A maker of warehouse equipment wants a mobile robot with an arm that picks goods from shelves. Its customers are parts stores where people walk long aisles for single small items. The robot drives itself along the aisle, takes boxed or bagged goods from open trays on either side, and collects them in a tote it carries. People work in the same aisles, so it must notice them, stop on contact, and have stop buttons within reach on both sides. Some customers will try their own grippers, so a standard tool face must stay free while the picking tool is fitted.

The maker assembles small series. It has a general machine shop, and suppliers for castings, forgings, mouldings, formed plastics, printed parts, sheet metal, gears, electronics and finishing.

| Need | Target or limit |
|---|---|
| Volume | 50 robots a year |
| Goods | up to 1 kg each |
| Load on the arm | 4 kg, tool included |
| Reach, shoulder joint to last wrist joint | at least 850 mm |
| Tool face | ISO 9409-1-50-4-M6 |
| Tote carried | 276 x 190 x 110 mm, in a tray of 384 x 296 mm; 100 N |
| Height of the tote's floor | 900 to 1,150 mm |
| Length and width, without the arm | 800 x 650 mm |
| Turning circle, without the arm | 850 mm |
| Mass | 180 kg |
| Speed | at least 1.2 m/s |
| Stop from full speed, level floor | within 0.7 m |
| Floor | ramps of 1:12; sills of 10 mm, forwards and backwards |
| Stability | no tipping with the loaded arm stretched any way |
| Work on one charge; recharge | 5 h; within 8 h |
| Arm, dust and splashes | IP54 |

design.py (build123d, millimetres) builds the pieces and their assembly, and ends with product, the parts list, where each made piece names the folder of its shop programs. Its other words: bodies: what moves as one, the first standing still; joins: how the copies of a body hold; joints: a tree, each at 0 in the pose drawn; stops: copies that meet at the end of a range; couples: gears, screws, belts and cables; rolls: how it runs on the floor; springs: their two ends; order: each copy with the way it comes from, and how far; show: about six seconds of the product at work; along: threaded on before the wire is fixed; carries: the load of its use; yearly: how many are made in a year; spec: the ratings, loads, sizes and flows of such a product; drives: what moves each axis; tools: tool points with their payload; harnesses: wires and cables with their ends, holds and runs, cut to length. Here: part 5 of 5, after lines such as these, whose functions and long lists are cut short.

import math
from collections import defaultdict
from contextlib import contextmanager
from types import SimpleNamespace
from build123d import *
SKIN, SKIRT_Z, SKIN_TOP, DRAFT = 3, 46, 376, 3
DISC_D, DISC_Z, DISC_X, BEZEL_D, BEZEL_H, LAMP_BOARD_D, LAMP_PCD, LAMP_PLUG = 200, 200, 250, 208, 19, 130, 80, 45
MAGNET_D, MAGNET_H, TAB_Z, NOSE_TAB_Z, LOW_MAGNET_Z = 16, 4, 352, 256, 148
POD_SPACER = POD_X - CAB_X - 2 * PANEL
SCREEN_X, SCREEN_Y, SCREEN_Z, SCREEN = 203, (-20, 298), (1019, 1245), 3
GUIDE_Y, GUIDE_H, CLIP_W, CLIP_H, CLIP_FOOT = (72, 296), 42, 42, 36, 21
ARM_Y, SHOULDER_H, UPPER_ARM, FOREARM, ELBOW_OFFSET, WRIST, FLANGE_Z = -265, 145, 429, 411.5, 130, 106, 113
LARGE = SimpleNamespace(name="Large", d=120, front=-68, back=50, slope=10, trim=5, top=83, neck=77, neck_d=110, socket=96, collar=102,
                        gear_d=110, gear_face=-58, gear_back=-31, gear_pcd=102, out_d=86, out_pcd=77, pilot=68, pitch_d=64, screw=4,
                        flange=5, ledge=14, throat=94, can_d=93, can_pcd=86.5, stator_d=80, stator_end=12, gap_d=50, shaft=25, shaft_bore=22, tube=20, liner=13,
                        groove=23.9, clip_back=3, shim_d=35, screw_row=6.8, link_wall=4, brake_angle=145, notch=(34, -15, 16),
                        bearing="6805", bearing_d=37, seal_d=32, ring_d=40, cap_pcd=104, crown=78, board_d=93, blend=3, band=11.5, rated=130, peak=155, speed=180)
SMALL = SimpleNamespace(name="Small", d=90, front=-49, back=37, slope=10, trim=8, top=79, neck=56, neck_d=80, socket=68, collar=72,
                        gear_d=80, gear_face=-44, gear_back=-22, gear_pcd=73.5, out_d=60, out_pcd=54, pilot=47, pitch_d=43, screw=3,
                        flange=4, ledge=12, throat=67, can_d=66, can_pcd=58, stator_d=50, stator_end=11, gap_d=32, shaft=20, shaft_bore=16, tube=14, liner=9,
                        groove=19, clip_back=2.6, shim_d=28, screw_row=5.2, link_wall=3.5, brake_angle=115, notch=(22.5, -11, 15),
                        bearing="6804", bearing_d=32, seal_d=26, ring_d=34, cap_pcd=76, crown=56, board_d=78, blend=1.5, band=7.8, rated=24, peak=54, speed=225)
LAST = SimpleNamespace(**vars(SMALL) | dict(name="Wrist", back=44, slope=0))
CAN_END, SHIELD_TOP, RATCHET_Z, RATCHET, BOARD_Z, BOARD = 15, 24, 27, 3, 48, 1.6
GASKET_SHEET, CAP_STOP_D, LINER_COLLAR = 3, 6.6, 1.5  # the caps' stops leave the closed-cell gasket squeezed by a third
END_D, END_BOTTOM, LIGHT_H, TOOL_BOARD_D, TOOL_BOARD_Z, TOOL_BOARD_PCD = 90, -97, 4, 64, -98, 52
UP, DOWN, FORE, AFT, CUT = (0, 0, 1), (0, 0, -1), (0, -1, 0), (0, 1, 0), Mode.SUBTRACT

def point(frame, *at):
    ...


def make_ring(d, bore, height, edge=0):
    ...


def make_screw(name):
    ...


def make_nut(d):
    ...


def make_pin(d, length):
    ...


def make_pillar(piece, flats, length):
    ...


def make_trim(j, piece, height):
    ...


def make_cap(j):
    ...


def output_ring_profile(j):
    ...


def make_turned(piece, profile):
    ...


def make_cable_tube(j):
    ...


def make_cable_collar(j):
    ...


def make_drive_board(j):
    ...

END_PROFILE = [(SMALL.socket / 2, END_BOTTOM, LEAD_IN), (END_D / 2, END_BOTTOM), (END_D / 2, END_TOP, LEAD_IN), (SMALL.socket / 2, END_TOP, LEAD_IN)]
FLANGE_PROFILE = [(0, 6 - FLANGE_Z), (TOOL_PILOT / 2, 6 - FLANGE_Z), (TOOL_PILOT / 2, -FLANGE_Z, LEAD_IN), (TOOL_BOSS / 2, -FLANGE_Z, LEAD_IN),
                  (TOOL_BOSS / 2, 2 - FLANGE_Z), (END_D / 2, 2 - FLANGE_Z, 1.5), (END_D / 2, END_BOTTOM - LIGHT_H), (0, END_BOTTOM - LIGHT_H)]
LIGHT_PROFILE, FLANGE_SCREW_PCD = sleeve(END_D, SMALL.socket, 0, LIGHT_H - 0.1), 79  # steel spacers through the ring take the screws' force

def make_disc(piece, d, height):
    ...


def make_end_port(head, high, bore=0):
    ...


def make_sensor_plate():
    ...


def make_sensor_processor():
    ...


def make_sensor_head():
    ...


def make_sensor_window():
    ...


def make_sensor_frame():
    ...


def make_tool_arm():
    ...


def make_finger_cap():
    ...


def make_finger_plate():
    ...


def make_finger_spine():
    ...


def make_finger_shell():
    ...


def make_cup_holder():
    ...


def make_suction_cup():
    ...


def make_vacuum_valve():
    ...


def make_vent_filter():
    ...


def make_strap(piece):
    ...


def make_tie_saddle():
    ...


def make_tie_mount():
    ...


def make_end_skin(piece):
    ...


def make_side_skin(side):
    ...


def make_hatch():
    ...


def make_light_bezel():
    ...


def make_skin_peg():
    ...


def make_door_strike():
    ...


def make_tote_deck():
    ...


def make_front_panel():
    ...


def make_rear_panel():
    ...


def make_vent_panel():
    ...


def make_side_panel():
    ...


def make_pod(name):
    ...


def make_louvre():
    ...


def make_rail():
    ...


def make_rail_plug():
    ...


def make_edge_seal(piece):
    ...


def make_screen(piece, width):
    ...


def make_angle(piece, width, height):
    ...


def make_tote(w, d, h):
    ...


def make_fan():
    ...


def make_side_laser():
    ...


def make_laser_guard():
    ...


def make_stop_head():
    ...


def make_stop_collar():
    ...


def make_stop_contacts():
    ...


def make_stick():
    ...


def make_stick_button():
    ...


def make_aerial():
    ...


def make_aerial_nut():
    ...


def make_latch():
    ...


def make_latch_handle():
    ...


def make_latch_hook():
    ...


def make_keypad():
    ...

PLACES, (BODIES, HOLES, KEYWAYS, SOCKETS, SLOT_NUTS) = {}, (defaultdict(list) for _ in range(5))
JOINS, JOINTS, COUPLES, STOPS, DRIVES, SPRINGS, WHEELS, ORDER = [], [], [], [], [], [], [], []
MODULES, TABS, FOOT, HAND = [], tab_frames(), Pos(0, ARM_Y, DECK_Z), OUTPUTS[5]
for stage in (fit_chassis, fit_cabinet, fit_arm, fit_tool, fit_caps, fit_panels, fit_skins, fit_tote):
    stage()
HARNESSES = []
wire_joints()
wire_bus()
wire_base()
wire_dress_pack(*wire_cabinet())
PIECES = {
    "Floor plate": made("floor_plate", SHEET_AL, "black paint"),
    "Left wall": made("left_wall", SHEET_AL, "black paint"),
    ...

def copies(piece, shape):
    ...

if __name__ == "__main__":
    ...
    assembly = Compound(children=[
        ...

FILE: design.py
        *copies("Small cable tube", make_cable_tube(SMALL)),  # Small cable tube
        *copies("Cap screw M3x16", make_screw("Cap screw M3x16")),  # Cap screw M3x16
        *copies("Small output encoder ring", make_turned("Small output encoder ring", output_ring_profile(SMALL))),  # Small output encoder ring
        *copies("Small drive board", make_drive_board(SMALL)),  # Small drive board
        *copies("Small cable collar", make_cable_collar(SMALL)),  # Small cable collar
        *copies("End module", make_turned("End module", END_PROFILE)),  # End module
        *copies("Sunk screw M3x16", make_screw("Sunk screw M3x16")),  # Sunk screw M3x16
        *copies("Tool arm", make_tool_arm()),  # Tool arm
        *copies("Vacuum valve", make_vacuum_valve()),  # Vacuum valve
        *copies("Vent filter", make_vent_filter()),  # Vent filter
        *copies("Finger cap", make_finger_cap()),  # Finger cap
        *copies("Finger plate", make_finger_plate()),  # Finger plate
        *copies("Finger spine", make_finger_spine()),  # Finger spine
        *copies("Button screw M4x25", make_screw("Button screw M4x25")),  # Button screw M4x25
        *copies("Finger shell", make_finger_shell()),  # Finger shell
        *copies("Cup holder", make_cup_holder()),  # Cup holder
        *copies("Suction cup", make_suction_cup()),  # Suction cup
        *copies("Wrist button", make_end_port(12, 3)),  # Wrist button
        *copies("Tool socket", make_end_port(12, 6, 7)),  # Tool socket
        *copies("Blanking plug", make_end_port(12, 2)),  # Blanking plug
        *copies("Tool flange", make_turned("Tool flange", FLANGE_PROFILE)),  # Tool flange
        *copies("Board spacer", make_ring(6, 3.2, TOOL_BOARD_Z - END_BOTTOM + LIGHT_H)),  # Board spacer
        *copies("Flange spacer", make_ring(6, 3.2, LIGHT_H)),  # Flange spacer
        *copies("Flange dowel", make_pin(3, 12)),  # Flange dowel
        *copies("Tool board", make_disc("Tool board", TOOL_BOARD_D, BOARD)),  # Tool board
        *copies("Cap screw M3x10", make_screw("Cap screw M3x10")),  # Cap screw M3x10
        *copies("Light ring", make_turned("Light ring", LIGHT_PROFILE)),  # Light ring
        *copies("Large trim ring", make_trim(LARGE, "Large trim ring", LARGE.trim)),  # Large trim ring
        *copies("Large gasket", make_trim(LARGE, "Large gasket", GASKET_SHEET)),  # Large gasket
        *copies("Large cap", make_cap(LARGE)),  # Large cap
        *copies("Small trim ring", make_trim(SMALL, "Small trim ring", SMALL.trim)),  # Small trim ring
        *copies("Small gasket", make_trim(SMALL, "Small gasket", GASKET_SHEET)),  # Small gasket
        *copies("Small cap", make_cap(SMALL)),  # Small cap
        *copies("Wrist gasket", make_trim(LAST, "Wrist gasket", GASKET_SHEET)),  # Wrist gasket
        *copies("Wrist cap", make_cap(LAST)),  # Wrist cap
        *copies("Cap screw M3x25", make_screw("Cap screw M3x25")),  # Cap screw M3x25
        *copies("Sensor plate", make_sensor_plate()),  # Sensor plate
        *copies("Sensor frame", make_sensor_frame()),  # Sensor frame
        *copies("Sensor head", make_sensor_head()),  # Sensor head
        *copies("Sensor window", make_sensor_window()),  # Sensor window
        *copies("Sensor processor", make_sensor_processor()),  # Sensor processor
        *copies("Button screw M4x16", make_screw("Button screw M4x16")),  # Button screw M4x16
        *copies("Button screw M4x12", make_screw("Button screw M4x12")),  # Button screw M4x12
        *copies("Tote deck", make_tote_deck()),  # Tote deck
        *copies("Keypad", make_keypad()),  # Keypad
        *copies("Side panel", make_side_panel()),  # Side panel
        *copies("Side laser", make_side_laser()),  # Side laser
        *copies("Laser guard", make_laser_guard()),  # Laser guard
        *copies("Tapping screw 2.9x9.5", make_screw("Tapping screw 2.9x9.5")),  # Tapping screw 2.9x9.5
        *copies("Pod spacer", make_pillar("Pod spacer", 10, POD_SPACER)),  # Pod spacer
        *copies("Left pod", make_pod("Left")),  # Left pod
        *copies("Stop collar", make_stop_collar()),  # Stop collar
        *copies("Stop head", make_stop_head()),  # Stop head
        *copies("Stop contacts", make_stop_contacts()),  # Stop contacts
        *copies("Right pod", make_pod("Right")),  # Right pod
        *copies("Rear panel", make_rear_panel()),  # Rear panel
        *copies("Aerial", make_aerial()),  # Aerial
        *copies("Aerial nut", make_aerial_nut()),  # Aerial nut
        *copies("Latch", make_latch()),  # Latch
        *copies("Latch handle", make_latch_handle()),  # Latch handle
        *copies("Latch hook", make_latch_hook()),  # Latch hook
        *copies("Long edge seal", make_edge_seal("Long edge seal")),  # Long edge seal
        *copies("Short edge seal", make_edge_seal("Short edge seal")),  # Short edge seal
        *copies("Front panel", make_front_panel()),  # Front panel
        *copies("Rail", make_rail()),  # Rail
        *copies("Rail plug", make_rail_plug()),  # Rail plug
        *copies("Button screw M6x25", make_screw("Button screw M6x25")),  # Button screw M6x25
        *copies("Sunk screw M4x12", make_screw("Sunk screw M4x12")),  # Sunk screw M4x12
        *copies("Vent panel", make_vent_panel()),  # Vent panel
        *copies("Fan", make_fan()),  # Fan
        *copies("Louvre", make_louvre()),  # Louvre
        *copies("Nose", make_end_skin("Nose")),  # Nose
        *copies("Skin peg", make_skin_peg()),  # Skin peg
        *copies("Magnet", make_pin(MAGNET_D, MAGNET_H)),  # Magnet
        *copies("Rear skin", make_end_skin("Rear skin")),  # Rear skin
        *copies("Door strike", make_door_strike()),  # Door strike
        *copies("Battery door", make_end_skin("Battery door")),  # Battery door
        *copies("Left skin", make_side_skin(1)),  # Left skin
        *copies("Light bezel", make_light_bezel()),  # Light bezel
        *copies("Light board", make_disc("Light board", LAMP_BOARD_D, BOARD)),  # Light board
        *copies("Tapping screw 2.2x6.5", make_screw("Tapping screw 2.2x6.5")),  # Tapping screw 2.2x6.5
        *copies("Light disc", make_disc("Light disc", DISC_D, SKIN)),  # Light disc
        *copies("Hatch", make_hatch()),  # Hatch
        *copies("Right skin", make_side_skin(-1)),  # Right skin
        *copies("Tote guide", make_angle("Tote guide", GUIDE_Y[1] - GUIDE_Y[0], GUIDE_H)),  # Tote guide
        *copies("Screen clip", make_angle("Screen clip", CLIP_W, CLIP_H)),  # Screen clip
        *copies("Side screen", make_screen("Side screen", SCREEN_Y[1] - SCREEN_Y[0])),  # Side screen
        *copies("Nut M4", make_nut(4)),  # Nut M4
        *copies("Button screw M4x10", make_screw("Button screw M4x10")),  # Button screw M4x10
        *copies("Rear screen", make_screen("Rear screen", 2 * (SCREEN_X - SCREEN))),  # Rear screen
        *copies("Front screen", make_screen("Front screen", 2 * (SCREEN_X - SCREEN))),  # Front screen
        *copies("Tray", make_tote(384, 296, 38)),  # Tray
        *copies("Tote", make_tote(190, 276, 110)),  # Tote
        *copies("Hand stick", make_stick()),  # Hand stick
        *copies("Stick collar", make_pin(36, 9)),  # Stick collar
        *copies("Stick button", make_stick_button()),  # Stick button
        *copies("Tie mount", make_tie_mount()),  # Tie mount
        *copies("Tie saddle", make_tie_saddle()),  # Tie saddle
        *copies("Button screw M3x8", make_screw("Button screw M3x8")),  # Button screw M3x8
        *copies("Large strap", make_strap("Large strap")),  # Large strap
        *copies("Small strap", make_strap("Small strap")),  # Small strap
    ])

product = {
    "name": "Shelf-picking mobile manipulator",
    "yearly": 50,
    "pieces": PIECES,
    "bodies": dict(BODIES),
    "joins": JOINS,
    "joints": JOINTS,
    "stops": STOPS,
    "couples": COUPLES,
    "springs": SPRINGS,
    "drives": DRIVES,
    "rolls": {"along": list(FORE), "wheels": WHEELS},
    # The arm's 4 kg include its tool, and the cup lifts 1 kg; here all 4 hang on the flange besides the tool
    "tools": [{"on": "Tool flange-1", "at": point(HAND, 0, 0, -FLANGE_Z), "payload_kg": 4}],
    "harnesses": HARNESSES,
    "order": ORDER,
    "carries": [{"on": ["Tote deck-1"], "newtons": 100}, {"on": ["Cup holder-1"], "newtons": 25}],
    "show": [{"move": {"roll": 300}, "seconds": 1},
             *({"move": {f"J{k + 1}": angle for k, angle in enumerate(angles)}, "seconds": seconds} for seconds, *angles in (
                 (1, 60, -53, 10, 26, -23, 43), (0.6, 30, -10, 16, -31, 13, 60), (0.9, -97, 0, 9, -38, 13, 109), (1, -212, -30, 16, -14, 13, 60),
                 (0.9, -111, 0, 16, -45, 13, 60), (0.5, -111, 18, -13, -34, 13, 60), (0.5, -111, 0, 16, -45, 13, 60), (1, 0, 0, 0, 0, 0, 0)))],
    "spec": {"grams": 155000, "volts": 48, "watts": 220, "mates": [["Tool flange-1", "PCD 50"]]},
}
